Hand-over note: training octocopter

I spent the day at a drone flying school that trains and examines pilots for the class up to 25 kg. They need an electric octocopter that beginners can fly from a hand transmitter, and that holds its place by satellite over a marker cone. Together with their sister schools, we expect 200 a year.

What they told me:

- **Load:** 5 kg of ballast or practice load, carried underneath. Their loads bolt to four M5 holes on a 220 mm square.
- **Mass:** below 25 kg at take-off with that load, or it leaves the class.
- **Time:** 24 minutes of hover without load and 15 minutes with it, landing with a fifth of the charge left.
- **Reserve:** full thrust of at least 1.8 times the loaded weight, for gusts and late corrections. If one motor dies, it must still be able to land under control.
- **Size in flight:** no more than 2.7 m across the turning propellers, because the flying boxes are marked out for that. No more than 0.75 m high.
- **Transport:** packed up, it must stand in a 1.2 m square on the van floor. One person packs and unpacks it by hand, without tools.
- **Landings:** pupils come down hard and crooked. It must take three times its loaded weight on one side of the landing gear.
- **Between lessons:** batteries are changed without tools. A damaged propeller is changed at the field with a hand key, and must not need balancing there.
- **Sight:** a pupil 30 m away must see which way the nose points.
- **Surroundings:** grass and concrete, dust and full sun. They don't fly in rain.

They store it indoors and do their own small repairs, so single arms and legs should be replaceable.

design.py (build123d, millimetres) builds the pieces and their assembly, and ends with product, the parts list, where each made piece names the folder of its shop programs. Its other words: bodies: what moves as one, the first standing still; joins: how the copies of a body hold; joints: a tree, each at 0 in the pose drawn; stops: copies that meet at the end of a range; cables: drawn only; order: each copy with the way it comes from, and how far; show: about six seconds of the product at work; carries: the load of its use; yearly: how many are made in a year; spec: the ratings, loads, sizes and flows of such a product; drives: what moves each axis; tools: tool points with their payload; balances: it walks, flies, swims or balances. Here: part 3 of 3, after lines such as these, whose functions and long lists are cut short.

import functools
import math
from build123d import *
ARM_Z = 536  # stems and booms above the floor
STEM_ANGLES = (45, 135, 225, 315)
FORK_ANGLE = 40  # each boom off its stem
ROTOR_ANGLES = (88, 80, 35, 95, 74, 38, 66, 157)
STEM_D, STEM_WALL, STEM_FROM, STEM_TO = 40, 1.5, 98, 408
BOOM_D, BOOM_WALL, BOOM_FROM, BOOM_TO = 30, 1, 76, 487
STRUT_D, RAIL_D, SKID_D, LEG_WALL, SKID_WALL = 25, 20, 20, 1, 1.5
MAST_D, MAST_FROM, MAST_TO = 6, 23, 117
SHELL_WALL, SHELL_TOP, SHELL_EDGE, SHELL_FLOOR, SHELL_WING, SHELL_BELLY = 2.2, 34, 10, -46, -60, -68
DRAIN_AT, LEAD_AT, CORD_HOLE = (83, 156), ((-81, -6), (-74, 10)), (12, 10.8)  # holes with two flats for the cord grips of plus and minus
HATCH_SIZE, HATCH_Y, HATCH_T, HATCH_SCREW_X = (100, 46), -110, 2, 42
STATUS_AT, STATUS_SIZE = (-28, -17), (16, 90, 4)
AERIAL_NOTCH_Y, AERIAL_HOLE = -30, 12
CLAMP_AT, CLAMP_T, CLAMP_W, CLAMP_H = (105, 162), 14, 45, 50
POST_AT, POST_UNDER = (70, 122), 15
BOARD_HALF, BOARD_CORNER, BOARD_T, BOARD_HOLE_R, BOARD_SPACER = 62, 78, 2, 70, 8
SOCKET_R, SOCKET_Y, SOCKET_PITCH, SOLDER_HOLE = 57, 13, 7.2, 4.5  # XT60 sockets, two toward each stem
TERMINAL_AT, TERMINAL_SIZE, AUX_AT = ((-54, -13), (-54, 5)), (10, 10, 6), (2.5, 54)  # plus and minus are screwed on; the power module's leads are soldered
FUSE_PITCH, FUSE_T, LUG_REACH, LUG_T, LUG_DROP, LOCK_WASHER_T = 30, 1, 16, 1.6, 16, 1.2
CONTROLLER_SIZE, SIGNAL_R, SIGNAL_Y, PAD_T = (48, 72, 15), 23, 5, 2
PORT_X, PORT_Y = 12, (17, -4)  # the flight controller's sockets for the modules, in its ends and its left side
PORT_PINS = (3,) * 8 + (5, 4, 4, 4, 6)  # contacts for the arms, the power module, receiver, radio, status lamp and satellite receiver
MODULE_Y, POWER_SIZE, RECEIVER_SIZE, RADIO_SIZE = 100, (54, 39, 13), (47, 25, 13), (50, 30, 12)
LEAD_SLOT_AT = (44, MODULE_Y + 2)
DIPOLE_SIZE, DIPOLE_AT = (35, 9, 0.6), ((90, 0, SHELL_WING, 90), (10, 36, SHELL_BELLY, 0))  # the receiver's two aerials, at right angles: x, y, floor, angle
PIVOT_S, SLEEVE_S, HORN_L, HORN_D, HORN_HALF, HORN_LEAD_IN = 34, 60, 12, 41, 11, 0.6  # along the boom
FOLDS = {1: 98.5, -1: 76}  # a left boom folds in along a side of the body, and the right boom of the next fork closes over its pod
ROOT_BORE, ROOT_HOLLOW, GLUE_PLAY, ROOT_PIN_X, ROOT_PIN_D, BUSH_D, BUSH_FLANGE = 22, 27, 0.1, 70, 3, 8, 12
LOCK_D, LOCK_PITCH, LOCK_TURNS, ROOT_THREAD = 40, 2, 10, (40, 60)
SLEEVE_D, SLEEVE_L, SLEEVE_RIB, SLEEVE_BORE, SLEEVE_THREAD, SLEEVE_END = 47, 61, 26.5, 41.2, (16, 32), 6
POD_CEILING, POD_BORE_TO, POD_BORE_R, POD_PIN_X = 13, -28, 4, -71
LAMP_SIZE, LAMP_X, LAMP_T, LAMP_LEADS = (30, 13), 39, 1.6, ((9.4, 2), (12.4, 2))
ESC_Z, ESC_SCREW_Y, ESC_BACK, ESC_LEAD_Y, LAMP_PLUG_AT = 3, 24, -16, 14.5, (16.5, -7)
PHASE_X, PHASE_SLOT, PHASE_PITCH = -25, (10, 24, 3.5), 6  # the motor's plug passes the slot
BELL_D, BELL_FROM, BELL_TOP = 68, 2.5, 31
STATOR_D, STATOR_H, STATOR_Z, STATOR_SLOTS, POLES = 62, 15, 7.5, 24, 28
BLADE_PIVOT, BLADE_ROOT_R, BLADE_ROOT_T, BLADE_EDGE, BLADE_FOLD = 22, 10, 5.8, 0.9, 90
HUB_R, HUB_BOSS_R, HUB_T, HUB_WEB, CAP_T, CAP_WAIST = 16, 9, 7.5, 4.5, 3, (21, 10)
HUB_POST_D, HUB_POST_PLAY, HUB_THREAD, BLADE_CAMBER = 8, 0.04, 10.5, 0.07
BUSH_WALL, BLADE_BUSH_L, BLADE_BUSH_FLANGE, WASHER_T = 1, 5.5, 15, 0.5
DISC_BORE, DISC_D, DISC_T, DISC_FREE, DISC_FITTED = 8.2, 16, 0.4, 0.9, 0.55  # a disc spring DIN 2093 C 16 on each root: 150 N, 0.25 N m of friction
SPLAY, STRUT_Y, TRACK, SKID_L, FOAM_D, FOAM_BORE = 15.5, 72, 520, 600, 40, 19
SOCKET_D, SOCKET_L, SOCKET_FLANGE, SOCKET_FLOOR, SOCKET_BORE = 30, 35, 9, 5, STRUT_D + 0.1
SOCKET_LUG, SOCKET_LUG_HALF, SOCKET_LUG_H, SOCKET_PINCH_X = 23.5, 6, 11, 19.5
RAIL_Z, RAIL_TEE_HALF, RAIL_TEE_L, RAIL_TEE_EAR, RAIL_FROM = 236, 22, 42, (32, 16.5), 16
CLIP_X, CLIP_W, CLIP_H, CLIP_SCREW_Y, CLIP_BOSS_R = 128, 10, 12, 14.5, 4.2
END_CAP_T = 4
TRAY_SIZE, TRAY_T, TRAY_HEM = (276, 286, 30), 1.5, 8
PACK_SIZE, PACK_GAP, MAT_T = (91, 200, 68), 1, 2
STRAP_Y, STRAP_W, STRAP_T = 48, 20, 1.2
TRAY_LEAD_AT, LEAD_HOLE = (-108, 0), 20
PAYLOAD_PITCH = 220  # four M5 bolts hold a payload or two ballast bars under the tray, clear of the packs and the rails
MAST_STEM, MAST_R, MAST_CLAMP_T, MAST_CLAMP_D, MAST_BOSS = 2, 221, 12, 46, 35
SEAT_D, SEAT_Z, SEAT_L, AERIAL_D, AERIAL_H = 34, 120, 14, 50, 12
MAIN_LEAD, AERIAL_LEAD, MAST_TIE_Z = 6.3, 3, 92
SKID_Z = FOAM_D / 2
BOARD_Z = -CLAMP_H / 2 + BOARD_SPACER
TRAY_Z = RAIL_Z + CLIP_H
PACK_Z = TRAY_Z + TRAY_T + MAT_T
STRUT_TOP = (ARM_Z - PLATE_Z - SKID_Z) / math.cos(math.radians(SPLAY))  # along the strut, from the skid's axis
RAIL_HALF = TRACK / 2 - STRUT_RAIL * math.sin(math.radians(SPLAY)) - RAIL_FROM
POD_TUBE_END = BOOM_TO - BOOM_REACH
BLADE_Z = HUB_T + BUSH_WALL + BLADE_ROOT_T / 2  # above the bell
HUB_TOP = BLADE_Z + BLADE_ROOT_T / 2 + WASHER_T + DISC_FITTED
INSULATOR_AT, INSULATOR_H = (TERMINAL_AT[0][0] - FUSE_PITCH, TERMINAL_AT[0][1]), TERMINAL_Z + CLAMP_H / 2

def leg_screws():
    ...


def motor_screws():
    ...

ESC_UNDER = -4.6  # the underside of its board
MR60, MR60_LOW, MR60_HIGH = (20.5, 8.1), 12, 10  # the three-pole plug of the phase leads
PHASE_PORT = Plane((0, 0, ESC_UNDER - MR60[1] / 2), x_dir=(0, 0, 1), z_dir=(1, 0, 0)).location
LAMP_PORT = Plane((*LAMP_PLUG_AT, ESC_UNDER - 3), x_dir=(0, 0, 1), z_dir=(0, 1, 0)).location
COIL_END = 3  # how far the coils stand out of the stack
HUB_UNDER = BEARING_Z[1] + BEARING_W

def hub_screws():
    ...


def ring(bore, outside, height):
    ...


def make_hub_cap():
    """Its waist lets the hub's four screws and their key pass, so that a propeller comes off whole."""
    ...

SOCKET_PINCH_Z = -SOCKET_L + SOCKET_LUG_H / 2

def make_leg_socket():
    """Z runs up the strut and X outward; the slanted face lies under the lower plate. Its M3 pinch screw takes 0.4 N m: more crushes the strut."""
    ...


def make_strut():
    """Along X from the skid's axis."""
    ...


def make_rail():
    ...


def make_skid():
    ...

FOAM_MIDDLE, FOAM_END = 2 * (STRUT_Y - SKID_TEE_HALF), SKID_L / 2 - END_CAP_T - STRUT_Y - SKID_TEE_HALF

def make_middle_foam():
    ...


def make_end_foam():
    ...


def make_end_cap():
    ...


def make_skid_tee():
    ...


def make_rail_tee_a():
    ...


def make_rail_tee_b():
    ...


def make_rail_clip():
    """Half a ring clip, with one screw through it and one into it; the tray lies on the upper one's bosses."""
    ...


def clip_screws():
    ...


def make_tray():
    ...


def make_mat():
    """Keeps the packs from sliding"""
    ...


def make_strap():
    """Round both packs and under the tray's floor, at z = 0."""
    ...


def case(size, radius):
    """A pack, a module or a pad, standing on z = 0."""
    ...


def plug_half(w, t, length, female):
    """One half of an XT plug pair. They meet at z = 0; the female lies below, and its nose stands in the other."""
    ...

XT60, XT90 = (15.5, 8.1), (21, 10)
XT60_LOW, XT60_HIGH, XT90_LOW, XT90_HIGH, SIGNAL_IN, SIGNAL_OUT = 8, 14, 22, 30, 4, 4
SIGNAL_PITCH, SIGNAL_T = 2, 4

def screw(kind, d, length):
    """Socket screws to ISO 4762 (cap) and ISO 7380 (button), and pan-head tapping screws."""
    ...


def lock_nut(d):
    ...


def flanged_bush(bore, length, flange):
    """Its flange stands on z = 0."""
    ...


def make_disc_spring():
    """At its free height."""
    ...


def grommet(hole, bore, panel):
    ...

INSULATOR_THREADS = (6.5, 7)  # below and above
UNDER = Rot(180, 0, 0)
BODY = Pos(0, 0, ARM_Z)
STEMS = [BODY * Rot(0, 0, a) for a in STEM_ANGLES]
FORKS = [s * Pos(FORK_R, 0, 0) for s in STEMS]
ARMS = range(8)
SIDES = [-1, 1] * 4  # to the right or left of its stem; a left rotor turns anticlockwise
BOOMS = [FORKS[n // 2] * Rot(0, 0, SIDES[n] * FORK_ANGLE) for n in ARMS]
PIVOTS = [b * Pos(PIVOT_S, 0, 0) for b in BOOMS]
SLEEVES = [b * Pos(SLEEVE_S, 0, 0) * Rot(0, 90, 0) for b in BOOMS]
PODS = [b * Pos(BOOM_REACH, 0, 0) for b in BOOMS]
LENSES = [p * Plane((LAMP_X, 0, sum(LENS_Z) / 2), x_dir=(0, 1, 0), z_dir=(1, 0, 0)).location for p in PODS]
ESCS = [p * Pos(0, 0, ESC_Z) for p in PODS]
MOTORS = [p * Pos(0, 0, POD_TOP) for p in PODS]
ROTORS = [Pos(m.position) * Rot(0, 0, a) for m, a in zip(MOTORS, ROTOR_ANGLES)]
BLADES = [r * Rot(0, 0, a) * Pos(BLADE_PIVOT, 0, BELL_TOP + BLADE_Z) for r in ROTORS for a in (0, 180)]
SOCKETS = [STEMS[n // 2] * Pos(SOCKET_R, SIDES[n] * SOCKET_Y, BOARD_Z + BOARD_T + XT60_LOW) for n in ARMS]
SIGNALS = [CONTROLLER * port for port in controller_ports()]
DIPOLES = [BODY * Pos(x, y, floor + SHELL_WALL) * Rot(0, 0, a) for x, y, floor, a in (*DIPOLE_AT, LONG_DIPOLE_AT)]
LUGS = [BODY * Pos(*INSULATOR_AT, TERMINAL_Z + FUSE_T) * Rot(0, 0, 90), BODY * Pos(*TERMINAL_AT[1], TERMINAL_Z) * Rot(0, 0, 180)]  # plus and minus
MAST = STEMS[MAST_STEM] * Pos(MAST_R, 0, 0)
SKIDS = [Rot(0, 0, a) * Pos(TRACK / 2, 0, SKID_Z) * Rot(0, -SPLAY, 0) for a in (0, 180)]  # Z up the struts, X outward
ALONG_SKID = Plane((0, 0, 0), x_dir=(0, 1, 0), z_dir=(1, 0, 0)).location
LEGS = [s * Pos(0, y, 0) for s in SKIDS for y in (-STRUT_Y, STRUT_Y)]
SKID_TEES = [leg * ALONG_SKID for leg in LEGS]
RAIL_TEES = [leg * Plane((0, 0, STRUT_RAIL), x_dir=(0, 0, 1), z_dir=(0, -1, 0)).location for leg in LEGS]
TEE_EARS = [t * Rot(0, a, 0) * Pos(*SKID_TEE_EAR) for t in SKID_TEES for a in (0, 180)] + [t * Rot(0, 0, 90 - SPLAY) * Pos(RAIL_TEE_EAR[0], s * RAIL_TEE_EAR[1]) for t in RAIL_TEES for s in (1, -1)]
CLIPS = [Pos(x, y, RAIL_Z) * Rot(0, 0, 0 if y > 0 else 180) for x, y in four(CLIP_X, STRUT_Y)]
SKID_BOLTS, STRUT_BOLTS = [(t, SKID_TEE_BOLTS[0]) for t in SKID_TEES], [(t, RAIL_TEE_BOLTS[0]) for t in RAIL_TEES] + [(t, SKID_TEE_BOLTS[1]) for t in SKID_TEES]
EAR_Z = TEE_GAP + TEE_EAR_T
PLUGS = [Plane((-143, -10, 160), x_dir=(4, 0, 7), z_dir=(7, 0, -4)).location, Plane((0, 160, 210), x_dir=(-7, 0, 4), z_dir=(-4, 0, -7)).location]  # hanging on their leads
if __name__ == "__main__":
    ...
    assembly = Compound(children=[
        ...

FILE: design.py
        *[b * UNDER * Pos(0, 0, BLADE_ROOT_T / 2) * flanged_bush(HUB_POST_D, BLADE_BUSH_L, BLADE_BUSH_FLANGE) for b in BLADES],  # Blade bush
        *[b * Pos(0, 0, BLADE_ROOT_T / 2) * ring(DISC_BORE, DISC_D, WASHER_T) for b in BLADES],  # Blade washer
        *[b * Pos(0, 0, BLADE_ROOT_T / 2 + WASHER_T) * make_disc_spring() for b in BLADES],  # Blade spring
        *[r * Pos(0, 0, BELL_TOP + HUB_TOP) * make_hub_cap() for r in ROTORS],  # Hub cap
        *[b * Pos(0, 0, HUB_TOP + CAP_T - BLADE_Z) * screw("cap", 4, 12) for b in BLADES],  # Blade screw
        *[leg * Pos(0, 0, STRUT_TOP) * make_leg_socket() for leg in LEGS],  # Leg socket
        *[BODY * Pos(*p, -CLAMP_H / 2) * screw("button", 4, 10) for p in leg_screws()],  # Leg screw
        *[leg * Pos(SOCKET_PINCH_X, -SOCKET_LUG_HALF, STRUT_TOP + SOCKET_PINCH_Z) * Rot(90, 0, 0) * screw("cap", 3, 12) for leg in LEGS],  # Socket screw
        *[leg * Rot(0, -90, 0) * make_strut() for leg in LEGS],  # Strut
        *[s * ALONG_SKID * make_skid() for s in SKIDS],  # Skid
        *[s * ALONG_SKID * make_middle_foam() for s in SKIDS],  # Middle foam
        *[Pos(x, SKID_L / 2 - END_CAP_T - FOAM_END / 2, SKID_Z) * Rot(0, 0, 90) * make_end_foam() for x in (TRACK / 2, -TRACK / 2)],  # Rear foam
        *[Pos(x, -SKID_L / 2 + END_CAP_T + FOAM_END / 2, SKID_Z) * Rot(0, 0, 90) * make_end_foam() for x in (TRACK / 2, -TRACK / 2)],  # Front foam
        *[Pos(x, s * (SKID_L / 2 - END_CAP_T), SKID_Z) * Rot(-90 * s, 0, 0) * make_end_cap() for x in (TRACK / 2, -TRACK / 2) for s in (1, -1)],  # End cap
        *[t * side * make_skid_tee() for t in SKID_TEES for side in (Pos(), Rot(0, 180, 0))],  # Skid tee
        *[t * make_rail_tee_a() for t in RAIL_TEES],  # Rail tee A
        *[t * UNDER * make_rail_tee_b() for t in RAIL_TEES],  # Rail tee B
        *[e * Pos(0, 0, EAR_Z) * screw("tapping", 2.9, 13) for e in TEE_EARS],  # Tee screw
        *[t * Pos(*seat) * screw("cap", 3, 30) for t, seat in SKID_BOLTS],  # Skid bolt
        *[t * Pos(*seat) * screw("cap", 3, 35) for t, seat in STRUT_BOLTS],  # Strut bolt
        *[t * Pos(x, y, -z) * UNDER * lock_nut(3) for t, (x, y, z) in SKID_BOLTS + STRUT_BOLTS],  # Tee nut
        *[Pos(0, y, RAIL_Z) * make_rail() for y in (-STRUT_Y, STRUT_Y)],  # Rail
        *[c * side * make_rail_clip() for side in (Pos(), UNDER) for c in CLIPS],  # Rail clip
        *[c * UNDER * Pos(0, CLIP_SCREW_Y, CLIP_H) * screw("tapping", 2.9, 22) for c in CLIPS],  # Clip screw
        Pos(0, 0, TRAY_Z) * make_tray(),  # Tray-1
        *[Pos(x, y, TRAY_Z + TRAY_T) * screw("tapping", 2.9, 22) for x, y in clip_screws()],  # Tray screw
        Pos(*TRAY_LEAD_AT, TRAY_Z) * grommet(LEAD_HOLE, 15, TRAY_T),  # Tray grommet-1
        Pos(0, 0, TRAY_Z + TRAY_T) * make_mat(),  # Mat-1
        Pos(-(PACK_SIZE[0] + PACK_GAP) / 2, 0, PACK_Z) * case(PACK_SIZE, 6),  # Red pack-1
        Pos((PACK_SIZE[0] + PACK_GAP) / 2, 0, PACK_Z) * case(PACK_SIZE, 6),  # Dark pack-1
        *[Pos(0, y, TRAY_Z) * make_strap() for y in (-STRAP_Y, STRAP_Y)],  # Strap
        *[p * plug_half(*XT90, XT90_LOW, True) for p in PLUGS],  # Pack plug
        *[p * plug_half(*XT90, XT90_HIGH, False) for p in PLUGS],  # Harness plug
    ])


# ---------------------------------------------------------------- product


def at(place, x=0, y=0, z=0):
    return [round(v, 3) for v in (place * Pos(x, y, z)).position]


def way(place, x=0, y=0, z=0):
    return [round(v, 5) for v in ((place * Pos(x, y, z)).position - place.position).normalized()]


def copies(piece, count, group=0):
    """The names of a piece's copies; with a group, that many from the group's first on."""
    return [f"{piece}-{group * count + k + 1}" for k in range(count)]


def one(piece, n):
    return f"{piece}-{n + 1}"


def lens(n):
    return one("Red lens", n - 5) if n in (5, 6) else one("Green lens", min(n, 5))


def blade(n, k):
    return one("Blade CW" if SIDES[n] < 0 else "Blade CCW", n // 2 * 2 + k)


def made(folder, material, finish, **more):
    return {"folder": folder, "material": material, "finish": finish, **more}


def bought(name, material, finish, grams, **more):
    return {"bought": name, "material": material, "finish": finish, "grams": grams, **more}


def carbon(d, wall, length):
    return bought(f"roll-wrapped carbon tube {d:g} x {d - 2 * wall:g}, matt, {length:.0f} long", "carbon fibre", "#232426 plastic", round(1.55e-3 * math.pi * (d - wall) * wall * length))


def small_plug(pins):
    return bought(f"keyed {pins}-pin signal plug, {SIGNAL_PITCH} mm pitch", "PA6", "white plastic", pins / 10)


def standard(name):
    return {"bought": name, "finish": "blackened steel"}


def thread(d, start, end, male=False):
    return {"male": male, "d": d, "pitch": {3: 0.5, 5: 0.8, LOCK_D: LOCK_PITCH}[d], "from": list(start), "to": list(end)}


AL, AL_HARD, AL_SHEET, AL_PROFILE = "aluminium 6061-T6", "aluminium 7075-T6", "aluminium 5052-H32", "aluminium 6063-T6"
NYLON, RUBBER, STAINLESS = "PA6-GF30", "rubber EPDM", "stainless steel 420"
ANODISED, BLACK = "black anodised", "#26272a plastic"
MOTOR = "brushless outrunner motor 6215, 180 KV, 24 slots, 28 poles, 50 V 1200 W, shaft 10 in two 6800 bearings"
MOTOR_FIXED = (("Motor base", 1), ("Motor stator", 1), ("Bearing outer ring", 2))
MOTOR_TURNING = (("Motor bell", 1), ("Motor magnets", 1), ("Motor shaft", 1), ("Bearing inner ring", 2), ("Preload washer", 1), ("Motor circlip", 1))
PACK = "smart lithium polymer pack 6S 22.2 V 18 Ah 15 C, with thermistor and a balancing and protection board that cuts off a short circuit"

PIECES = {
    "Upper shell": made("upper_shell", "ASA", "white plastic"),
    "Lower shell": made("lower_shell", "ASA", "white plastic"),
    "Hatch": made("hatch", AL_SHEET, ANODISED),
    "Collar": made("collar", RUBBER, "black rubber"),
    "Lower plate": made("lower_plate", AL_HARD, ANODISED),
    "Upper plate": made("upper_plate", AL_HARD, ANODISED),
    "Stem clamp": made("stem_clamp", AL, ANODISED),
    "Power board": made("power_board", "FR4", "black"),
    "Mast clamp": made("mast_clamp", AL, ANODISED),
    "Mast": made("mast", AL_HARD, ANODISED),
    "Aerial seat": made("aerial_seat", AL, ANODISED),
    "Fork half": made("fork_half", AL, ANODISED),
    "Tapped fork half": made("tapped_fork_half", AL, ANODISED),
    "Hinge pin": made("hinge_pin", STAINLESS, "stainless steel"),
    "Boom root": made("boom_root", AL, ANODISED, threads=[thread(LOCK_D, (ROOT_THREAD[0], 0, 0), (ROOT_THREAD[1], 0, 0), True)]),
    "Lock sleeve": made("lock_sleeve", AL_PROFILE, ANODISED, threads=[thread(LOCK_D, (0, 0, SLEEVE_THREAD[0]), (0, 0, SLEEVE_THREAD[1]))]),
    "Pod": made("pod", AL, ANODISED),
    "Pod clamp": made("pod_clamp", AL, ANODISED),
    "Pod cover": made("pod_cover", NYLON, BLACK),
    "Green lens": made("lens", "PC", "#9fe0b4 plastic"),
    "Red lens": made("lens", "PC", "#ff4860 plastic"),
    "Lamp board": made("lamp_board", "FR4", "white"),
    "Hub": made("hub", AL_HARD, ANODISED),
    "Hub cap": made("hub_cap", AL_HARD, ANODISED),
    "Blade CW": made("blade_cw", NYLON, BLACK),
    "Blade CCW": made("blade_ccw", NYLON, BLACK),
    "Leg socket": made("leg_socket", AL, ANODISED),
    "Middle foam": made("middle_foam", "foam", "#303234 foam"),
    "Rear foam": made("end_foam", "foam", "#303234 foam"),
    "Front foam": made("end_foam", "foam", "#d8404c foam"),
    "End cap": made("end_cap", RUBBER, "black rubber"),
    "Skid tee": made("skid_tee", NYLON, BLACK),
    "Rail tee A": made("rail_tee_a", NYLON, BLACK),
    "Rail tee B": made("rail_tee_b", NYLON, BLACK),
    "Rail clip": made("rail_clip", NYLON, BLACK),
    "Tray": made("tray", AL_SHEET, "#d4d4d0 paint"),
    "Mat": made("mat", RUBBER, "black rubber"),
    "Stem": carbon(STEM_D, STEM_WALL, STEM_TO - STEM_FROM),
    "Boom": carbon(BOOM_D, BOOM_WALL, BOOM_TO - BOOM_FROM),
    "Strut": carbon(STRUT_D, LEG_WALL, STRUT_TOP - SOCKET_FLOOR - SKID_D / 2),
    "Skid": carbon(SKID_D, SKID_WALL, SKID_L - 2 * END_CAP_T),
    "Rail": carbon(RAIL_D, LEG_WALL, 2 * RAIL_HALF),
    "Motor base": bought(MOTOR, "aluminium", ANODISED, 35, threads=[thread(3, (x, y, 0), (x, y, STATOR_Z)) for x, y in motor_screws()]),
    "Motor stator": bought(MOTOR, "copper on electrical steel", "copper", 150),
    "Bearing outer ring": bought(MOTOR, "bearing steel", "bright steel", 3.6),
    "Bearing inner ring": bought(MOTOR, "bearing steel", "bright steel", 2),
    "Motor shaft": bought(MOTOR, "stainless steel", "bright steel", 15),
    "Preload washer": bought(MOTOR, "spring steel", "bright steel", 0.2),
    "Motor circlip": bought(MOTOR, "spring steel", "blackened steel", 0.4),
    "Motor bell": bought(MOTOR, "aluminium and steel", ANODISED, 65, threads=[thread(3, (x, y, BELL_TOP), (x, y, HUB_UNDER + 1)) for x, y in hub_screws()]),
    "Motor magnets": bought(MOTOR, "neodymium", "nickel", 31),
    "Speed controller": bought(
        "brushless speed controller 12S 50 V 60 A, with soft start, governor set to 4200 rpm, supply limit set to 18 A, current telemetry, heat plate, potted leads, MR60 socket and 5 V lamp output",
        "FR4 and aluminium", "dark green plastic", 40,
    ),
    "Flight controller": bought("flight controller 5 V 2 W, 8 outputs, with battery current limit, trim for a dead motor, barometer, and gyroscopes and accelerometers on damped mounts inside", "aluminium", "dark grey paint", 85),
    "Power module": bought("power module 60 V to 5 V 3 A, with voltage sensing", "ABS", "black plastic", 40),
    "Receiver": bought("2.4 GHz control receiver 5 V 0.5 W, with two aerial sockets", "ABS", "black plastic", 15),
    "Radio": bought("915 MHz telemetry radio 5 V 1 W, with aerial socket", "ABS", "black plastic", 20),
    "Receiver aerial": bought("self-adhesive dipole aerial 2.4 GHz, 35 x 9, with coaxial lead and U.FL plug", "polyimide", "black plastic", 1),
    "Radio aerial": bought("self-adhesive dipole aerial 915 MHz, 79 x 10, with coaxial lead and U.FL plug", "polyimide", "black plastic", 1.5),
    "Status lamp": bought("status lamp strip 5 V 1 W, self-adhesive", "PC", "black plastic", 8),
    "Satellite receiver": bought("satellite receiver with compass, 5 V 0.5 W, self-adhesive", "ABS", "white plastic", 26),
    "Red pack": bought(PACK, "lithium polymer", "#d42a38 plastic", 2200),
    "Dark pack": bought(PACK, "lithium polymer", "#262c36 plastic", 2200),
    "Pack plug": bought("XT90-S anti-spark plug, female, 90 A, 180 A in bursts", "PA6", "#e0a030 plastic", 9),
    "Harness plug": bought("XT90 plug, male, 90 A, 180 A in bursts, with sheath", "PA6", "black plastic", 9),
    "Main fuse": bought("bolt-down time-lag fuse 58 V 80 A, M5 holes 30 apart", "copper and PA6", "grey plastic", 5),
    "Board terminal": bought("solder-in power terminal block M5, 10 x 10 x 6, 85 A, 170 A in bursts", "brass", "tin", 4.5, threads=[thread(5, (0, 0, TERMINAL_SIZE[2]), (0, 0, 0))]),
    "Insulator": bought(
        "standoff insulator 16 high, 15 across flats, two brass inserts M5", "glass-filled polyester", "dark red plastic", 7,
        threads=[thread(5, (0, 0, 0), (0, 0, INSULATOR_THREADS[0])), thread(5, (0, 0, INSULATOR_H), (0, 0, INSULATOR_H - INSULATOR_THREADS[1]))],
    ),
    "Cable lug": bought("right-angle crimp ring terminal 10 mm2, M5, with shrink sleeve", "copper", "tin", 5),
    "Lock washer": bought("spring lock washer M5, DIN 127 B, 5.1 x 9.2 x 1.2", "zinc steel", "zinc steel", 0.36),
    "Cord grip": bought("strain relief bushing, hole 12 x 10.8, round cord 6", "pa6", "white plastic", 1.56),
    "Mast tie": bought("cable tie 2.5 x 100, nylon, 80 N", "pa66", "black plastic", 0.3, flexible=True),
    "Arm socket": bought("XT60 board socket, female, 60 A", "PA6", "#f0c020 plastic", 3.5),
    "Arm plug": bought("XT60 plug, male, 60 A", "PA6", "#f0c020 plastic", 3.5),
    "Phase plug": bought("MR60 three-pole plug, female, 30 A, 60 A in bursts", "PA6", "#f0c020 plastic", 4),
    **{name: small_plug(pins) for name, pins in {"Signal plug": PORT_PINS[0], "Supply plug": PORT_PINS[8], "Module plug": PORT_PINS[9], "Satellite plug": PORT_PINS[12], "Lamp plug": 2}.items()},
    "Controller pad": bought("double-sided foam pad 44 x 68 x 2", "foam", "grey foam", 1.5),
    "Module pad": bought("double-sided foam pad 40 x 20 x 2", "foam", "grey foam", 0.4),
    "Strap": bought("hook-and-loop battery strap 20 x 700", "fabric", "black fabric", 14, flexible=True),
    "Shell grommet": bought("rubber grommet for a 12 mm hole, 12 x 8, 2 mm panel", "rubber", "black rubber", 0.9, flexible=True),
    "Tray grommet": bought("rubber grommet for a 20 mm hole, 20 x 15, 1.5 mm panel", "rubber", "black rubber", 2, flexible=True),
    "Fold washer": bought("rubber washer 11.5 x 18 x 1.5, EPDM 70 Shore A", "rubber", "black rubber", 0.25),
    "Post": bought("hexagon standoff M3 x 50, female-female, aluminium", "aluminium", ANODISED, 3.3, threads=[thread(3, (0, 0, 0), (0, 0, 8)), thread(3, (0, 0, CLAMP_H), (0, 0, CLAMP_H - 8))]),
    "Shell post": bought("male-female hexagon standoff M3 x 15 + 6, aluminium", "aluminium", ANODISED, 1.1, threads=[thread(3, (0, 0, 0), (0, 0, -6), True), thread(3, (0, 0, POST_UNDER), (0, 0, POST_UNDER - 8))]),

    "Board spacer": bought("aluminium round spacer M3 x 8, threaded, outside 6", "aluminium", "aluminium", 0.5, threads=[thread(3, (0, 0, 0), (0, 0, BOARD_SPACER))]),
    "Hinge bush": bought("flanged composite bush 6 x 8 x 4, flange 12", "mild steel strip with sintered bronze and PTFE lining", "tin-plated steel", 1.13),
    "Blade bush": bought("flanged composite bush 8 x 10 x 5.5, flange 15", "mild steel strip with sintered bronze and PTFE lining", "tin-plated steel", 1.9),
    **{name: bought("slotted spring pin ISO 8752 3 x 35", "spring steel", "blackened steel", 1.15) for name in ("Root pin", "Pod pin")},
    "Stem pin": bought("slotted spring pin ISO 8752 3 x 6", "spring steel", "blackened steel", 0.2),
    "Blade washer": bought("hardened shim washer 8.2 x 16 x 0.5", "stainless steel", "bright steel", 0.6),
    "Blade spring": bought("disc spring DIN 2093 C, 16 x 8.2 x 0.4, 154 N", "spring steel 51CrV4", "blackened steel", 0.47, flexible=True),
    "Fork dowel": {"bought": "ISO2338 4x12"},
    "Sleeve ring": {"bought": "ORING 30x2"},
    "Hinge clip": standard("DIN6799 5"),
    # Every screw in a tapped hole goes in with medium threadlocker, but for those on lock washers; the shells' screws have a nylon patch instead.
    "Blade screw": standard("ISO4762 M4x12"),
    **{name: standard(f"TAPPING 2.9x{long}") for name, long in {"Hatch screw": 9.5, "Tee screw": 13, "Clip screw": 22, "Tray screw": 22}.items()},
    **{name: standard("ISO10511 M3") for name in ("Fork nut", "Tee nut")},
    **{name: standard(f"ISO7380 {size}") for name, size in {"Upper shell screw": "M3x10", "Lower shell screw": "M3x8", "Plate screw": "M3x8", "Board screw": "M3x5", "Controller screw": "M3x10", "Cover screw": "M3x20", "Leg screw": "M4x10", "Insulator screw": "M5x8", "Terminal screw": "M5x8", "Fuse screw": "M5x10"}.items()},
    **{name: standard(f"ISO4762 M3x{long}") for name, long in {"Clamp screw": 16, "Mast screw": 12, "Fork screw": 12, "Stop screw": 25, "Fork bolt": 50, "Pod screw": 14, "Motor screw": 10, "Hub screw": 10, "Socket screw": 12, "Skid bolt": 30, "Strut bolt": 35}.items()},
}


def of_arm(n, parts):
    return [name for piece, count in parts for name in copies(piece, count, n)]


BODIES, JOINTS, STOPS = {"frame": ["Lower plate-1"]}, [], []
for n in ARMS:
    boom, rotor, spin = f"boom {n + 1}", f"rotor {n + 1}", [0, 0, SIDES[n]]
    BODIES[boom] = [lens(n), *of_arm(n, (
        ("Boom root", 1), ("Hinge bush", 2), ("Fold washer", 2), ("Root pin", 1), ("Boom", 1), ("Pod", 1), ("Pod clamp", 1), ("Pod screw", 4), ("Pod pin", 1), ("Pod cover", 1), ("Cover screw", 2),
        ("Lamp board", 1), ("Speed controller", 1), ("Phase plug", 1), ("Lamp plug", 1), ("Controller screw", 2), ("Motor screw", 4), *MOTOR_FIXED,
    ))]
    BODIES[f"sleeve {n + 1}"] = [one("Lock sleeve", n), one("Sleeve ring", n)]
    BODIES[rotor] = of_arm(n, (*MOTOR_TURNING, ("Hub", 1), ("Hub screw", 4), ("Hub cap", 1), ("Blade screw", 2), ("Blade washer", 2), ("Blade spring", 2)))
    for k in (0, 1):
        BODIES[f"blade {n + 1}{'ab'[k]}"] = [blade(n, k), one("Blade bush", 2 * n + k)]


def hub_turn(n, angle):
    """How far rotor n turns until its first blade stands at that angle to its boom."""
    return round(SIDES[n] * (STEM_ANGLES[n // 2] + SIDES[n] * FORK_ANGLE + angle - ROTOR_ANGLES[n]) % 360, 1)


def stowed(n):
    """The sleeve is run back, and both blades lie inward along the boom."""
    return {f"lock {n + 1}": 360 * LOCK_TURNS, f"rotor {n + 1}": hub_turn(n, 90), f"blade {n + 1}a": BLADE_FOLD, f"blade {n + 1}b": -BLADE_FOLD}


for n in ARMS:
    beside, fold = (n + SIDES[n]) % 8, FOLDS[SIDES[n]]  # the boom that it folds toward, and how far
    room = {f"rotor {beside + 1}": hub_turn(beside, 0)} if SIDES[n] > 0 else {**stowed(beside), f"fold {beside + 1}": FOLDS[1]}  # the left booms go first
    JOINTS += [
        {"name": f"fold {n + 1}", "type": "hinge", "on": "frame", "moves": f"boom {n + 1}", "at": at(PIVOTS[n]), "axis": [0, 0, SIDES[n]], "range": [0, fold], "after": {**stowed(n), **room}, "holds_by": [one("Fold washer", 2 * n), one("Fork half", n // 2)]},
        {"name": f"lock {n + 1}", "type": "screw", "on": f"boom {n + 1}", "moves": f"sleeve {n + 1}", "at": at(SLEEVES[n]), "axis": way(BOOMS[n], x=1), "pitch": LOCK_PITCH, "range": [0, 360 * LOCK_TURNS], "comes_out": True, "holds_by": [one("Sleeve ring", n), one("Boom", n)]},
        {"name": f"rotor {n + 1}", "type": "hinge", "on": f"boom {n + 1}", "moves": f"rotor {n + 1}", "at": at(MOTORS[n]), "axis": [0, 0, SIDES[n]]},
    ]
    STOPS += [{"joint": f"fold {n + 1}", "at": end, "between": [one("Boom root", n), one("Fork half", n // 2)]} for end in (0, fold)]
    for k in (0, 1):
        name = f"blade {n + 1}{'ab'[k]}"
        JOINTS.append({"name": name, "type": "hinge", "on": f"rotor {n + 1}", "moves": name, "at": at(BLADES[2 * n + k]), "axis": [0, 0, 1], "range": [-BLADE_FOLD, BLADE_FOLD], "holds_by": [one("Blade washer", 2 * n + k), blade(n, k)]})
        STOPS += [{"joint": name, "at": end, "between": [blade(n, k), one("Hub", n)]} for end in (-BLADE_FOLD, BLADE_FOLD)]

PORT_PLUGS = [*copies("Signal plug", 8), "Supply plug-1", *copies("Module plug", 3), "Satellite plug-1"]
AERIALS = [*copies("Receiver aerial", 2), "Radio aerial-1"]
JOINS = [
    *[[one("Stem clamp", k), one("Stem", k // 2), "clamp"] for k in range(8)],
    *[[one("Stem pin", k), one("Stem clamp", 2 * k), "press"] for k in range(4)],
    *[[one(half, k), one("Stem", k), "glue"] for half in ("Fork half", "Tapped fork half") for k in range(4)],
    *[[one("Fork dowel", k), one("Tapped fork half", k // 2), "press"] for k in range(8)],
    *[[one("Collar", k), one("Stem", k), "press"] for k in range(4)],
    *[[one("Hinge bush", k), one("Boom root", k // 2), "press"] for k in range(16)],
    *[[one("Fold washer", k), one("Hinge bush", k), "press"] for k in range(16)],
    *[[one("Blade bush", k), blade(k // 2, k % 2), "press"] for k in range(16)],
    *[join for n in ARMS for join in (
        [one("Boom", n), one("Boom root", n), "glue"], [one("Root pin", n), one("Boom root", n), "press"],
        [one("Pod", n), one("Boom", n), "clamp"], [one("Pod clamp", n), one("Boom", n), "clamp"], [one("Pod pin", n), one("Pod", n), "press"],
        [one("Lamp board", n), lens(n), "glue"], [lens(n), one("Pod", n), "glue"],
        [one("Phase plug", n), one("Speed controller", n), "press"], [one("Lamp plug", n), one("Speed controller", n), "press"],
        [one("Arm socket", n), "Power board-1", "solder"], [one("Arm plug", n), one("Arm socket", n), "press"],
    )],
    *[[plug, "Flight controller-1", "press"] for plug in PORT_PLUGS],
    ["Controller pad-1", "Power board-1", "glue"], ["Flight controller-1", "Controller pad-1", "glue"],
    *[join for k, module in enumerate(("Power module-1", "Receiver-1", "Radio-1")) for join in ([one("Module pad", k), "Lower plate-1", "glue"], [module, one("Module pad", k), "glue"])],
    *[[name, "Lower shell-1", "glue"] for name in ("Status lamp-1", *AERIALS)],
    *[join for k in (0, 1) for join in ([one("Board terminal", k), "Power board-1", "solder"], [one("Cord grip", k), "Lower shell-1", "snap"])],
    ["Mast clamp-1", one("Stem", MAST_STEM), "clamp"], ["Mast-1", "Mast clamp-1", "glue"], ["Aerial seat-1", "Mast-1", "glue"], ["Satellite receiver-1", "Aerial seat-1", "glue"], ["Mast tie-1", "Mast-1", "tie"],
    *[[one("Leg socket", k), one("Strut", k), "clamp"] for k in range(4)],
    *[[one("Skid tee", k), tube_name, "clamp"] for k in range(8) for tube_name in (one("Strut", k // 2), one("Skid", k // 4))],
    *[[one(half, k), tube_name, "clamp"] for half in ("Rail tee A", "Rail tee B") for k in range(4) for tube_name in (one("Strut", k), one("Rail", (0, 1, 1, 0)[k]))],
    *[[one("Rail clip", k), one("Rail", (1, 1, 0, 0)[k % 4]), "clamp"] for k in range(8)],
    *[[one(foam, k), one("Skid", k), "press"] for foam in ("Middle foam", "Rear foam", "Front foam") for k in (0, 1)],
    *[[one("End cap", k), one("Skid", k // 2), "press"] for k in range(4)],
    ["Mat-1", "Tray-1", "glue"],
    *[[strap, pack, "tie"] for strap in copies("Strap", 2) for pack in ("Red pack-1", "Dark pack-1")],
    *[[one("Harness plug", k), one("Pack plug", k), "press"] for k in (0, 1)],
]

UP, DOWN = [0, 0, 1], [0, 0, -1]


def put(names, source=UP, travel=30, path=None):
    return {"put": [names] if isinstance(names, str) else names, **({"path": path} if path else {"from": source, "travel": travel})}


def centre_steps():
    plate_screws, board_screws = copies("Plate screw", 32), copies("Board screw", 8)
    return [
        {"put": ["Lower plate-1"]},
        put(copies("Stem clamp", 8)), put(plate_screws[:16], DOWN), put(copies("Stem pin", 4)),
        put(copies("Post", 4)), put(copies("Shell post", 4), DOWN),
        put(copies("Board spacer", 4)), put(board_screws[:4], DOWN),
        {"group": "power board", "steps": [{"put": ["Power board-1"]}, put(copies("Arm socket", 8) + copies("Board terminal", 2))]},
        put("@power board", UP, 60), put(board_screws[4:]), put("Controller pad-1"), put("Flight controller-1"),
        put("Insulator-1"), put("Insulator screw-1", DOWN), put("Main fuse-1"),
        put(copies("Module pad", 2)), put("Module pad-3", DOWN), put(["Power module-1", "Receiver-1"]), put("Radio-1", DOWN),
    ]


def stem_steps(k):
    inward = way(STEMS[k], x=-1)
    mast = [put("Mast clamp-1", inward, 140), put("Mast screw-1")] if k == MAST_STEM else []
    return [
        {"group": f"stem {k + 1}", "steps": [
            {"put": [one("Stem", k)]}, *mast,
            put(one("Tapped fork half", k), DOWN), put(copies("Fork dowel", 2, k)), put(one("Fork half", k)),
            put([*copies("Fork screw", 4, k), one("Stop screw", k)]), put(one("Fork bolt", k), DOWN, 60), put(one("Fork nut", k)),
        ]},
        put(f"@stem {k + 1}", way(STEMS[k], x=1), 100), put(copies("Clamp screw", 2, k)),
    ]


def arm_steps(n):
    out = way(BOOMS[n], x=1)
    return [
        {"group": f"sleeve {n + 1}", "steps": [{"put": [one("Lock sleeve", n)]}, put(one("Sleeve ring", n), out, 20)]},
        {"group": f"lamp {n + 1}", "steps": [{"put": [lens(n)]}, put(one("Lamp board", n), way(BOOMS[n], x=-1), 10)]},
        {"group": f"drive {n + 1}", "steps": [
            {"put": [one("Pod", n)]}, put(of_arm(n, MOTOR_FIXED + MOTOR_TURNING)), put(copies("Motor screw", 4, n), DOWN),
            put(one("Speed controller", n), DOWN), put(copies("Controller screw", 2, n), DOWN), put(f"@lamp {n + 1}", DOWN),
            put(one("Phase plug", n), way(BOOMS[n], x=-1), 8), put(one("Lamp plug", n), way(BOOMS[n], y=1), 5),
        ]},
        {"group": f"arm {n + 1}", "steps": [
            {"put": [one("Boom root", n)]}, *[put(one(piece, 2 * n + k), side) for piece in ("Hinge bush", "Fold washer") for k, side in enumerate((UP, DOWN))],
            put(one("Boom", n), out, 50), put(one("Root pin", n), UP, 45), put(f"@sleeve {n + 1}", out, BOOM_TO - SLEEVE_S + 10),
            put(f"@drive {n + 1}", UP, 40), put(one("Pod clamp", n), DOWN), put(one("Pod pin", n), UP, 45), put(copies("Pod screw", 4, n), DOWN),
            put(one("Pod cover", n), DOWN), put(copies("Cover screw", 2, n), DOWN),
        ]},
        put(f"@arm {n + 1}", out, 70), put(one("Hinge pin", n), UP, 55), put(one("Hinge clip", n), way(BOOMS[n], x=-1), 7),
    ]


def propeller_steps(n):
    """Built and balanced on the bench, and fitted whole."""
    return [
        *[{"group": f"blade {n + 1}{'ab'[k]}", "steps": [{"put": [blade(n, k)]}, put(one("Blade bush", 2 * n + k), DOWN)]} for k in (0, 1)],
        {"group": f"propeller {n + 1}", "steps": [
            {"put": [one("Hub", n)]}, put(f"@blade {n + 1}a"), put(f"@blade {n + 1}b"), put(copies("Blade washer", 2, n)), put(copies("Blade spring", 2, n)),
            put(one("Hub cap", n)), put(copies("Blade screw", 2, n)),
        ]},
        put(f"@propeller {n + 1}"), put(copies("Hub screw", 4, n)),
    ]


def leg_steps(k):
    outward, forward = way(SKID_TEES[k], z=1), way(RAIL_TEES[k], z=1)
    back = lambda v: [-c for c in v]
    return [
        put(one("Rail tee A", k), forward, 20), put(one("Rail tee B", k), back(forward), 20),
        put([*copies("Tee screw", 2, 4 + k), one("Strut bolt", k)], forward, 45), put(one("Tee nut", 4 + k), back(forward), 15),
        put(one("Skid tee", 2 * k), outward), put(one("Skid tee", 2 * k + 1), back(outward)),
        put([one("Tee screw", 2 * k), one("Skid bolt", k), one("Strut bolt", 4 + k)], outward, 45), put([one("Tee screw", 2 * k + 1), one("Tee nut", k), one("Tee nut", 8 + k)], back(outward), 20),
    ]


def skid_steps(k):
    return [
        *[step for j in (2 * k, 2 * k + 1) for step in (put(one("Strut", j), way(SKIDS[k], z=-1), 40), put(one("Socket screw", j), way(SKIDS[k], y=-1), 20))],
        {"group": f"skid {k + 1}", "steps": [
            {"put": [one("Skid", k)]}, put(one("Middle foam", k), [0, 1, 0], 360), put(one("Rear foam", k), [0, 1, 0], 220), put(one("Front foam", k), [0, -1, 0], 220),
            put(one("End cap", 2 * k), [0, 1, 0]), put(one("End cap", 2 * k + 1), [0, -1, 0]),
        ]},
        put(f"@skid {k + 1}", way(SKIDS[k], x=1)),
    ]


ORDER = [
    {"group": "frame", "steps": centre_steps()},
    {"put": ["Lower shell-1"]}, put(copies("Cord grip", 2), DOWN), put("Status lamp-1", DOWN), put(AERIALS, UP, 80),
    put("@frame", UP, 70), put(copies("Lower shell screw", 4), DOWN), put(copies("Leg socket", 4), DOWN, 50), put(copies("Leg screw", 12)), put([*copies("Collar", 4), "Shell grommet-1"]),
    put(copies("Cable lug", 2)), put(copies("Lock washer", 3)), put([*copies("Terminal screw", 2), "Fuse screw-1"]),
    *[step for k in range(4) for step in stem_steps(k)],
    *[step for n in ARMS for step in arm_steps(n)],
    put(copies("Arm plug", 8)), put(copies("Signal plug", 8)),
    *[put(plug, way(port, z=1), 5) for plug, port in zip(PORT_PLUGS[8:], SIGNALS[8:])],
    put("Upper plate-1"), put(copies("Plate screw", 16, 1)),
    put("Upper shell-1", UP, 60), put(copies("Upper shell screw", 4)),
    put("Hatch-1", DOWN), put(copies("Hatch screw", 2), DOWN),
    put("Mast-1"), put("Aerial seat-1"), put("Satellite receiver-1"), {"put": ["Mast tie-1"], "in_place": "tied"},
    *skid_steps(0), *skid_steps(1),
    put("Rail-1", [0, -1, 0]), put("Rail-2", [0, 1, 0]),
    *[step for k in range(4) for step in leg_steps(k)],
    put(copies("Rail clip", 4)), put(copies("Rail clip", 4, 1), DOWN), put(copies("Clip screw", 4), DOWN),
    {"group": "tray", "steps": [{"put": ["Tray-1"]}, put("Mat-1"), put("Tray grommet-1")]},
    put("@tray", path=[[0, 0, 10], [0, -320, 0]]), put(copies("Tray screw", 4)),
    *[step for n in ARMS for step in propeller_steps(n)],
    put(["Red pack-1", "Dark pack-1"], path=[[0, 0, 35], [0, -280, 0]]), {"put": copies("Strap", 2), "in_place": "threaded"},
    *[step for k in (0, 1) for step in (put(one("Harness plug", k), way(PLUGS[k], z=1)), put(one("Pack plug", k), way(PLUGS[k], z=-1), 12))],
]

# Supply rails
#   44.4 V, 30 A in hover (45 A with the payload): two 6S packs in series, through two XT90 plugs, 8 AWG leads in cord grips and the
#     80 A main fuse, which is the weakest of these, to the power board. The packs' own boards cut off a short ahead of the fuse.
#     The board's minus goes to the red pack's minus, a link from that pack's plus to the dark pack's minus, and the dark pack's plus
#     to the fuse. The frame carries no current.
#     Each speed controller limits itself to 18 A, and is fed by a 30 A fuse of its own, an XT60 plug and a 14 AWG pair through stem,
#     fork and boom, so that a short in one arm leaves seven rotors running. The flight controller adds up the currents that they
#     report, and allows 75 A for good and 144 A for 3 s, which fuse, plugs and terminals bear.
#   5 V 3 A: the power module, fed by a 2 A fuse and two leads from the power board, supplies the flight controller by five pins
#     (5 V and ground twice, pack voltage). From there four pins each go to the receiver and the radio (5 V, ground, TX, RX) and to the
#     status lamp (5 V, ground, SDA, SCL), and six to the satellite receiver and its compass (5 V, ground, TX, RX, SDA, SCL).
#   5 V 0.1 A: each speed controller feeds its lamp board by two leads and a plug.
# Each motor has three phase leads (28 A at most) and an MR60 plug to its 60 A controller, which senses the rotor by the idle phase and
# brakes it; three pins (command, telemetry, ground) join the controller to the flight controller.
# The aerials of receiver and radio lie on the plastic shell's floor, a quarter wave or more under the plates at 2.4 GHz, on coaxial leads.
# There is no stop button: the transmitter's motor cut stops the drives, and pulling an XT90 plug isolates the craft.
PLUS_PIN, MINUS_PIN = -5, 5  # across every XT90 plug
RED, DARK = "#c01830 rubber", "black rubber"
WORLD = Pos(0, 0, 0)


def via(body, place, point, direction):
    return [body, at(place, *point), way(place, *direction)]


def lead(d, finish, *points):
    return {"d": d, "finish": finish, "through": list(points)}


def fixed_lead(d, finish, *points, place=WORLD):
    return lead(d, finish, *[p if isinstance(p, list) else via("frame", place, *p) for p in points])


def arm_leads(n):
    """Plus, signal and minus, one above the other on the side of the pin that the boom folds to, where folding slackens them."""
    s, boom, stem, X, Z = SIDES[n], f"boom {n + 1}", STEMS[n // 2], (1, 0, 0), (0, 0, 1)
    leads = []
    for pole, d, finish in ((1, 3.4, RED), (0, 2.5, "white rubber"), (-1, 3.4, DARK)):
        plug, top = (SOCKETS[n], XT60_HIGH) if pole else (SIGNALS[n], SIGNAL_IN + SIGNAL_OUT)
        y, z = -pole * SOCKET_PITCH / 2, pole * 4
        side, height = (s, -3.8) if pole > 0 else (s, -7.6) if pole == 0 else (-s, -3.8)  # where it enters the controller
        leads.append(lead(
            d, finish, via("frame", plug, (0, y, top), Z), via("frame", plug, (13, y, top + 13), X),
            via("frame", stem, (STEM_FROM + 22, s * 8.5, z), X), via("frame", FORKS[n // 2], (-16, s * 8.5, z), X), via("frame", FORKS[n // 2], (8, s * 9, z), (2, s, 0)),
            via(boom, PIVOTS[n], (12, s * 5.5, z), (5, -2 * s, 0)), via(boom, PIVOTS[n], (ROOT_PIN_X - 8, s * 6.5, z), X),
            via(boom, PODS[n], (POD_PIN_X - 8, side * 6.5, height), X), via(boom, PODS[n], (POD_TUBE_END - 4, side * 6.5, height), X), via(boom, PODS[n], (ESC_BACK, side * ESC_LEAD_Y, height), (2, side, 0)),
        ))
    for phase, finish in zip((-1, 0, 1), ("blue rubber", "yellow rubber", "orange rubber")):
        y = phase * PHASE_PITCH
        leads.append(lead(
            3, finish, via(boom, ESCS[n] * PHASE_PORT, (0, -y, -MR60_LOW), DOWN), via(boom, PODS[n], (PHASE_X - 2.5, y, POD_CEILING - 4), Z),
            via(boom, MOTORS[n], (PHASE_X, y, STATOR_Z - COIL_END), (1, 0, 3)),
        ))
    for pin, (y, z), finish in zip((1, -1), LAMP_LEADS, (RED, DARK)):
        bow = (LAMP_PLUG_AT[0] + 10, y + 2, ESC_Z + ESC_UNDER - 3)
        leads.append(lead(1.2, finish, via(boom, ESCS[n] * LAMP_PORT, (0, pin * SIGNAL_PITCH / 2, SIGNAL_IN + SIGNAL_OUT), Z), via(boom, PODS[n], bow, X), via(boom, LENSES[n], (y, z, -LAMP_T), Z)))
    return leads


def plug_end(k, y, harness, leaving):
    z = XT90_HIGH if harness else -XT90_LOW
    return via("frame", PLUGS[k], (0, y, z), (0, 0, z if leaving else -z))


def inlet(k):
    """Down from a lug and through its cord grip."""
    return via("frame", LUGS[k], (LUG_REACH, 0, -LUG_DROP), DOWN), *[((*LEAD_AT[k], ARM_Z + SHELL_WING + z), DOWN) for z in (10, -7)]


BOARD_TOP, UNIT_Z = ARM_Z + BOARD_Z + BOARD_T, ARM_Z + BOARD_Z + BOARD_T + PAD_T + CONTROLLER_SIZE[2] / 2
PORTS = [via("frame", port, (0, 0, SIGNAL_IN + SIGNAL_OUT), DOWN) for port in SIGNALS[8:]]
CABLES = [
    *[cable for n in ARMS for cable in arm_leads(n)],
    fixed_lead(MAIN_LEAD, RED, *inlet(0), ((-97, -3, 400), (-1, 0, -7)), ((TRAY_LEAD_AT[0] - 3.5, 0, TRAY_Z), DOWN),
               ((-104, 10, 180), (3, 4, -8)), ((-74, 55, 157), (5, 8, 0)), ((-42, 120, 158), (5, 8, 1)), plug_end(1, PLUS_PIN, True, False)),
    fixed_lead(MAIN_LEAD, DARK, *inlet(1), ((-88, 3, 400), (-1, 0, -8)), ((TRAY_LEAD_AT[0] + 3.5, 0, TRAY_Z), DOWN),
               ((-76, -8, 172), (1, -2, -8)), ((-88, -16, 140), (-8, 0, -4)), plug_end(0, MINUS_PIN, True, False)),
    fixed_lead(MAIN_LEAD, RED, plug_end(0, PLUS_PIN, True, True), ((-83, 40, 129), (4, 9, 0)), ((-46, 125, 146), (5, 9, 4)), plug_end(1, MINUS_PIN, True, False)),  # the series link
    fixed_lead(MAIN_LEAD, RED, ((-76, -PACK_SIZE[1] / 2, 272), (0, -1, 0)), ((-100, -124, 276), (-9, 0, 2)), ((-141, -100, 283), (-5, 8, 0)), ((-157, -42, 256), (-3, 6, -7)), ((-177, -5, 202), (0, 1, -9)), plug_end(0, PLUS_PIN, False, False)),
    fixed_lead(MAIN_LEAD, DARK, ((-68, -PACK_SIZE[1] / 2, 266), (0, -1, 0)), ((-98, -132, 270), (-9, 0, 2)), ((-138, -120, 286), (-6, 6, 2)), ((-160, -70, 283), (-2, 8, -3)), ((-175, -32, 245), (-3, 4, -8)), ((-185, -16, 202), (0, 1, -9)), plug_end(0, MINUS_PIN, False, False)),
    *[fixed_lead(MAIN_LEAD, finish, ((x, PACK_SIZE[1] / 2, 290), (0, 1, 0)), ((x, 140 + pin, 290), (0, 9, -1)), ((x - 4, 161 + pin, 260), (-2, 0, -9)), plug_end(1, pin, False, False)) for x, pin, finish in ((22, PLUS_PIN, RED), (30, MINUS_PIN, DARK))],
    *[fixed_lead(1.6, finish, ((x, AUX_AT[1], BOARD_TOP), UP), ((x, AUX_AT[1] + 7, BOARD_TOP + 7), (0, 1, 0)), ((x, MODULE_Y - POWER_SIZE[1] / 2, BOARD_TOP), (0, 1, 0))) for x, finish in ((-AUX_AT[0], RED), (AUX_AT[0], DARK))],
    fixed_lead(3, DARK, ((PORT_X, MODULE_Y - POWER_SIZE[1] / 2, BOARD_TOP + 2), (0, -1, 0)), PORTS[0]),
    fixed_lead(2.5, "white rubber", ((PORT_X, RECEIVER_SIZE[1] / 2 - MODULE_Y, BOARD_TOP + 2), (0, 1, 0)), PORTS[1]),
    fixed_lead(2.5, DARK, ((-RADIO_SIZE[0] / 2, HATCH_Y, 499), (-1, 0, 0)), ((-43, -MODULE_Y - 4, 511), (0, 1, 4)), ((-32, -78, UNIT_Z), (5, 7, 0)), PORTS[2]),
    fixed_lead(2.5, DARK, ((*STATUS_AT, ARM_Z + SHELL_BELLY), UP), ((-45, 10, 492), (-3, 4, 2)), ((-68, 22, 516), UP), ((-54, PORT_Y[0], UNIT_Z), (1, 0, 0)), PORTS[3]),
    *[fixed_lead(1.2, "grey rubber", *points, via("frame", dipole, (0, 0, DIPOLE_SIZE[2]), heading), place=BODY) for dipole, heading, points in zip(DIPOLES, ((4, 0, -1), (0, 4, -1), (4, 0, -1)), (
        (((RECEIVER_SIZE[0] / 2, -MODULE_Y - 4, -16), (1, 0, 0)), ((LEAD_SLOT_AT[0] + 3, -MODULE_Y, -26), (1, 2, -4)), ((66, -60, -36), (1, 2, 0)), ((88, -26, -47), (1, 6, -3))),
        (((RECEIVER_SIZE[0] / 2, -MODULE_Y + 4, -16), (1, 0, 0)), ((LEAD_SLOT_AT[0] - 3, -MODULE_Y + 8, -26), (0, 1, -2)), ((22, -50, -50), (-1, 4, -1)), ((10, 10, -60), (0, 9, -1))),
        (((RADIO_SIZE[0] / 2, HATCH_Y, -37), (1, 0, 0)), ((42, -92, -45), (0, 3, -1)), ((42, -50, -58), (0, 4, -1))),
    ))],
    fixed_lead(AERIAL_LEAD, DARK, via("frame", MAST, (0, -SEAT_D / 2 - 2, SEAT_Z), DOWN), via("frame", MAST, (0, -(MAST_D + AERIAL_LEAD) / 2, MAST_TIE_Z + 2), DOWN), via("frame", MAST, (0, -8, 48), (0, -1, -5)), ((-166, -110, 550), (0, 9, -2)), ((-158, -48, ARM_Z + 4), (1, 9, 0)),
               ((-142, AERIAL_NOTCH_Y, ARM_Z), (1, 0, 0)), ((-130, AERIAL_NOTCH_Y, ARM_Z), (1, 0, 0)), ((-60, PORT_Y[1], UNIT_Z + 8), (1, 0, 0)), PORTS[4]),
]


def spinning(turns):
    return {f"rotor {n + 1}": 360 * turns + hub_turn(n, 90) for n in ARMS}


def folding(side):
    return {f"fold {n + 1}": FOLDS[side] for n in ARMS if SIDES[n] == side}


SHOW = [
    {"light": True, "move": spinning(1), "seconds": 1},
    {"move": spinning(6), "seconds": 2.5, "steady": True},
    {"move": {joint: value for n in ARMS for joint, value in stowed(n).items() if "rotor" not in joint}, "seconds": 1},
    {"move": folding(1), "seconds": 1},
    {"move": folding(-1), "seconds": 1},
]


product = {
    "name": "Forked-arm training octocopter",
    "yearly": 200,
    "pieces": PIECES,
    "bodies": BODIES,
    "joins": JOINS,
    "joints": JOINTS,
    "stops": STOPS,
    "drives": [{"joint": f"rotor {n + 1}", "by": [one("Motor stator", n), one("Motor magnets", n)], "rated": 1.0, "peak": 1.5, "speed": 25200} for n in ARMS],
    "tools": [{"on": "Tray-1", "at": [0, 0, TRAY_Z], "payload_kg": 5}],  # ballast, bolted under the tray
    "balances": True,
    "carries": [{"on": ["Tray-1"], "newtons": 50}],
    "cables": CABLES,
    "order": ORDER,
    "show": SHOW,
    "spec": {"grams": 14500, "volts": 44.4, "watts": 1350, "run_hours": 0.4, "mates": [["Tray-1", f"holes {PAYLOAD_PITCH}"]], "loads": [{"on": "Pod-1", "newtons": 52, "way": UP, "at": at(MOTORS[0])}]},
}
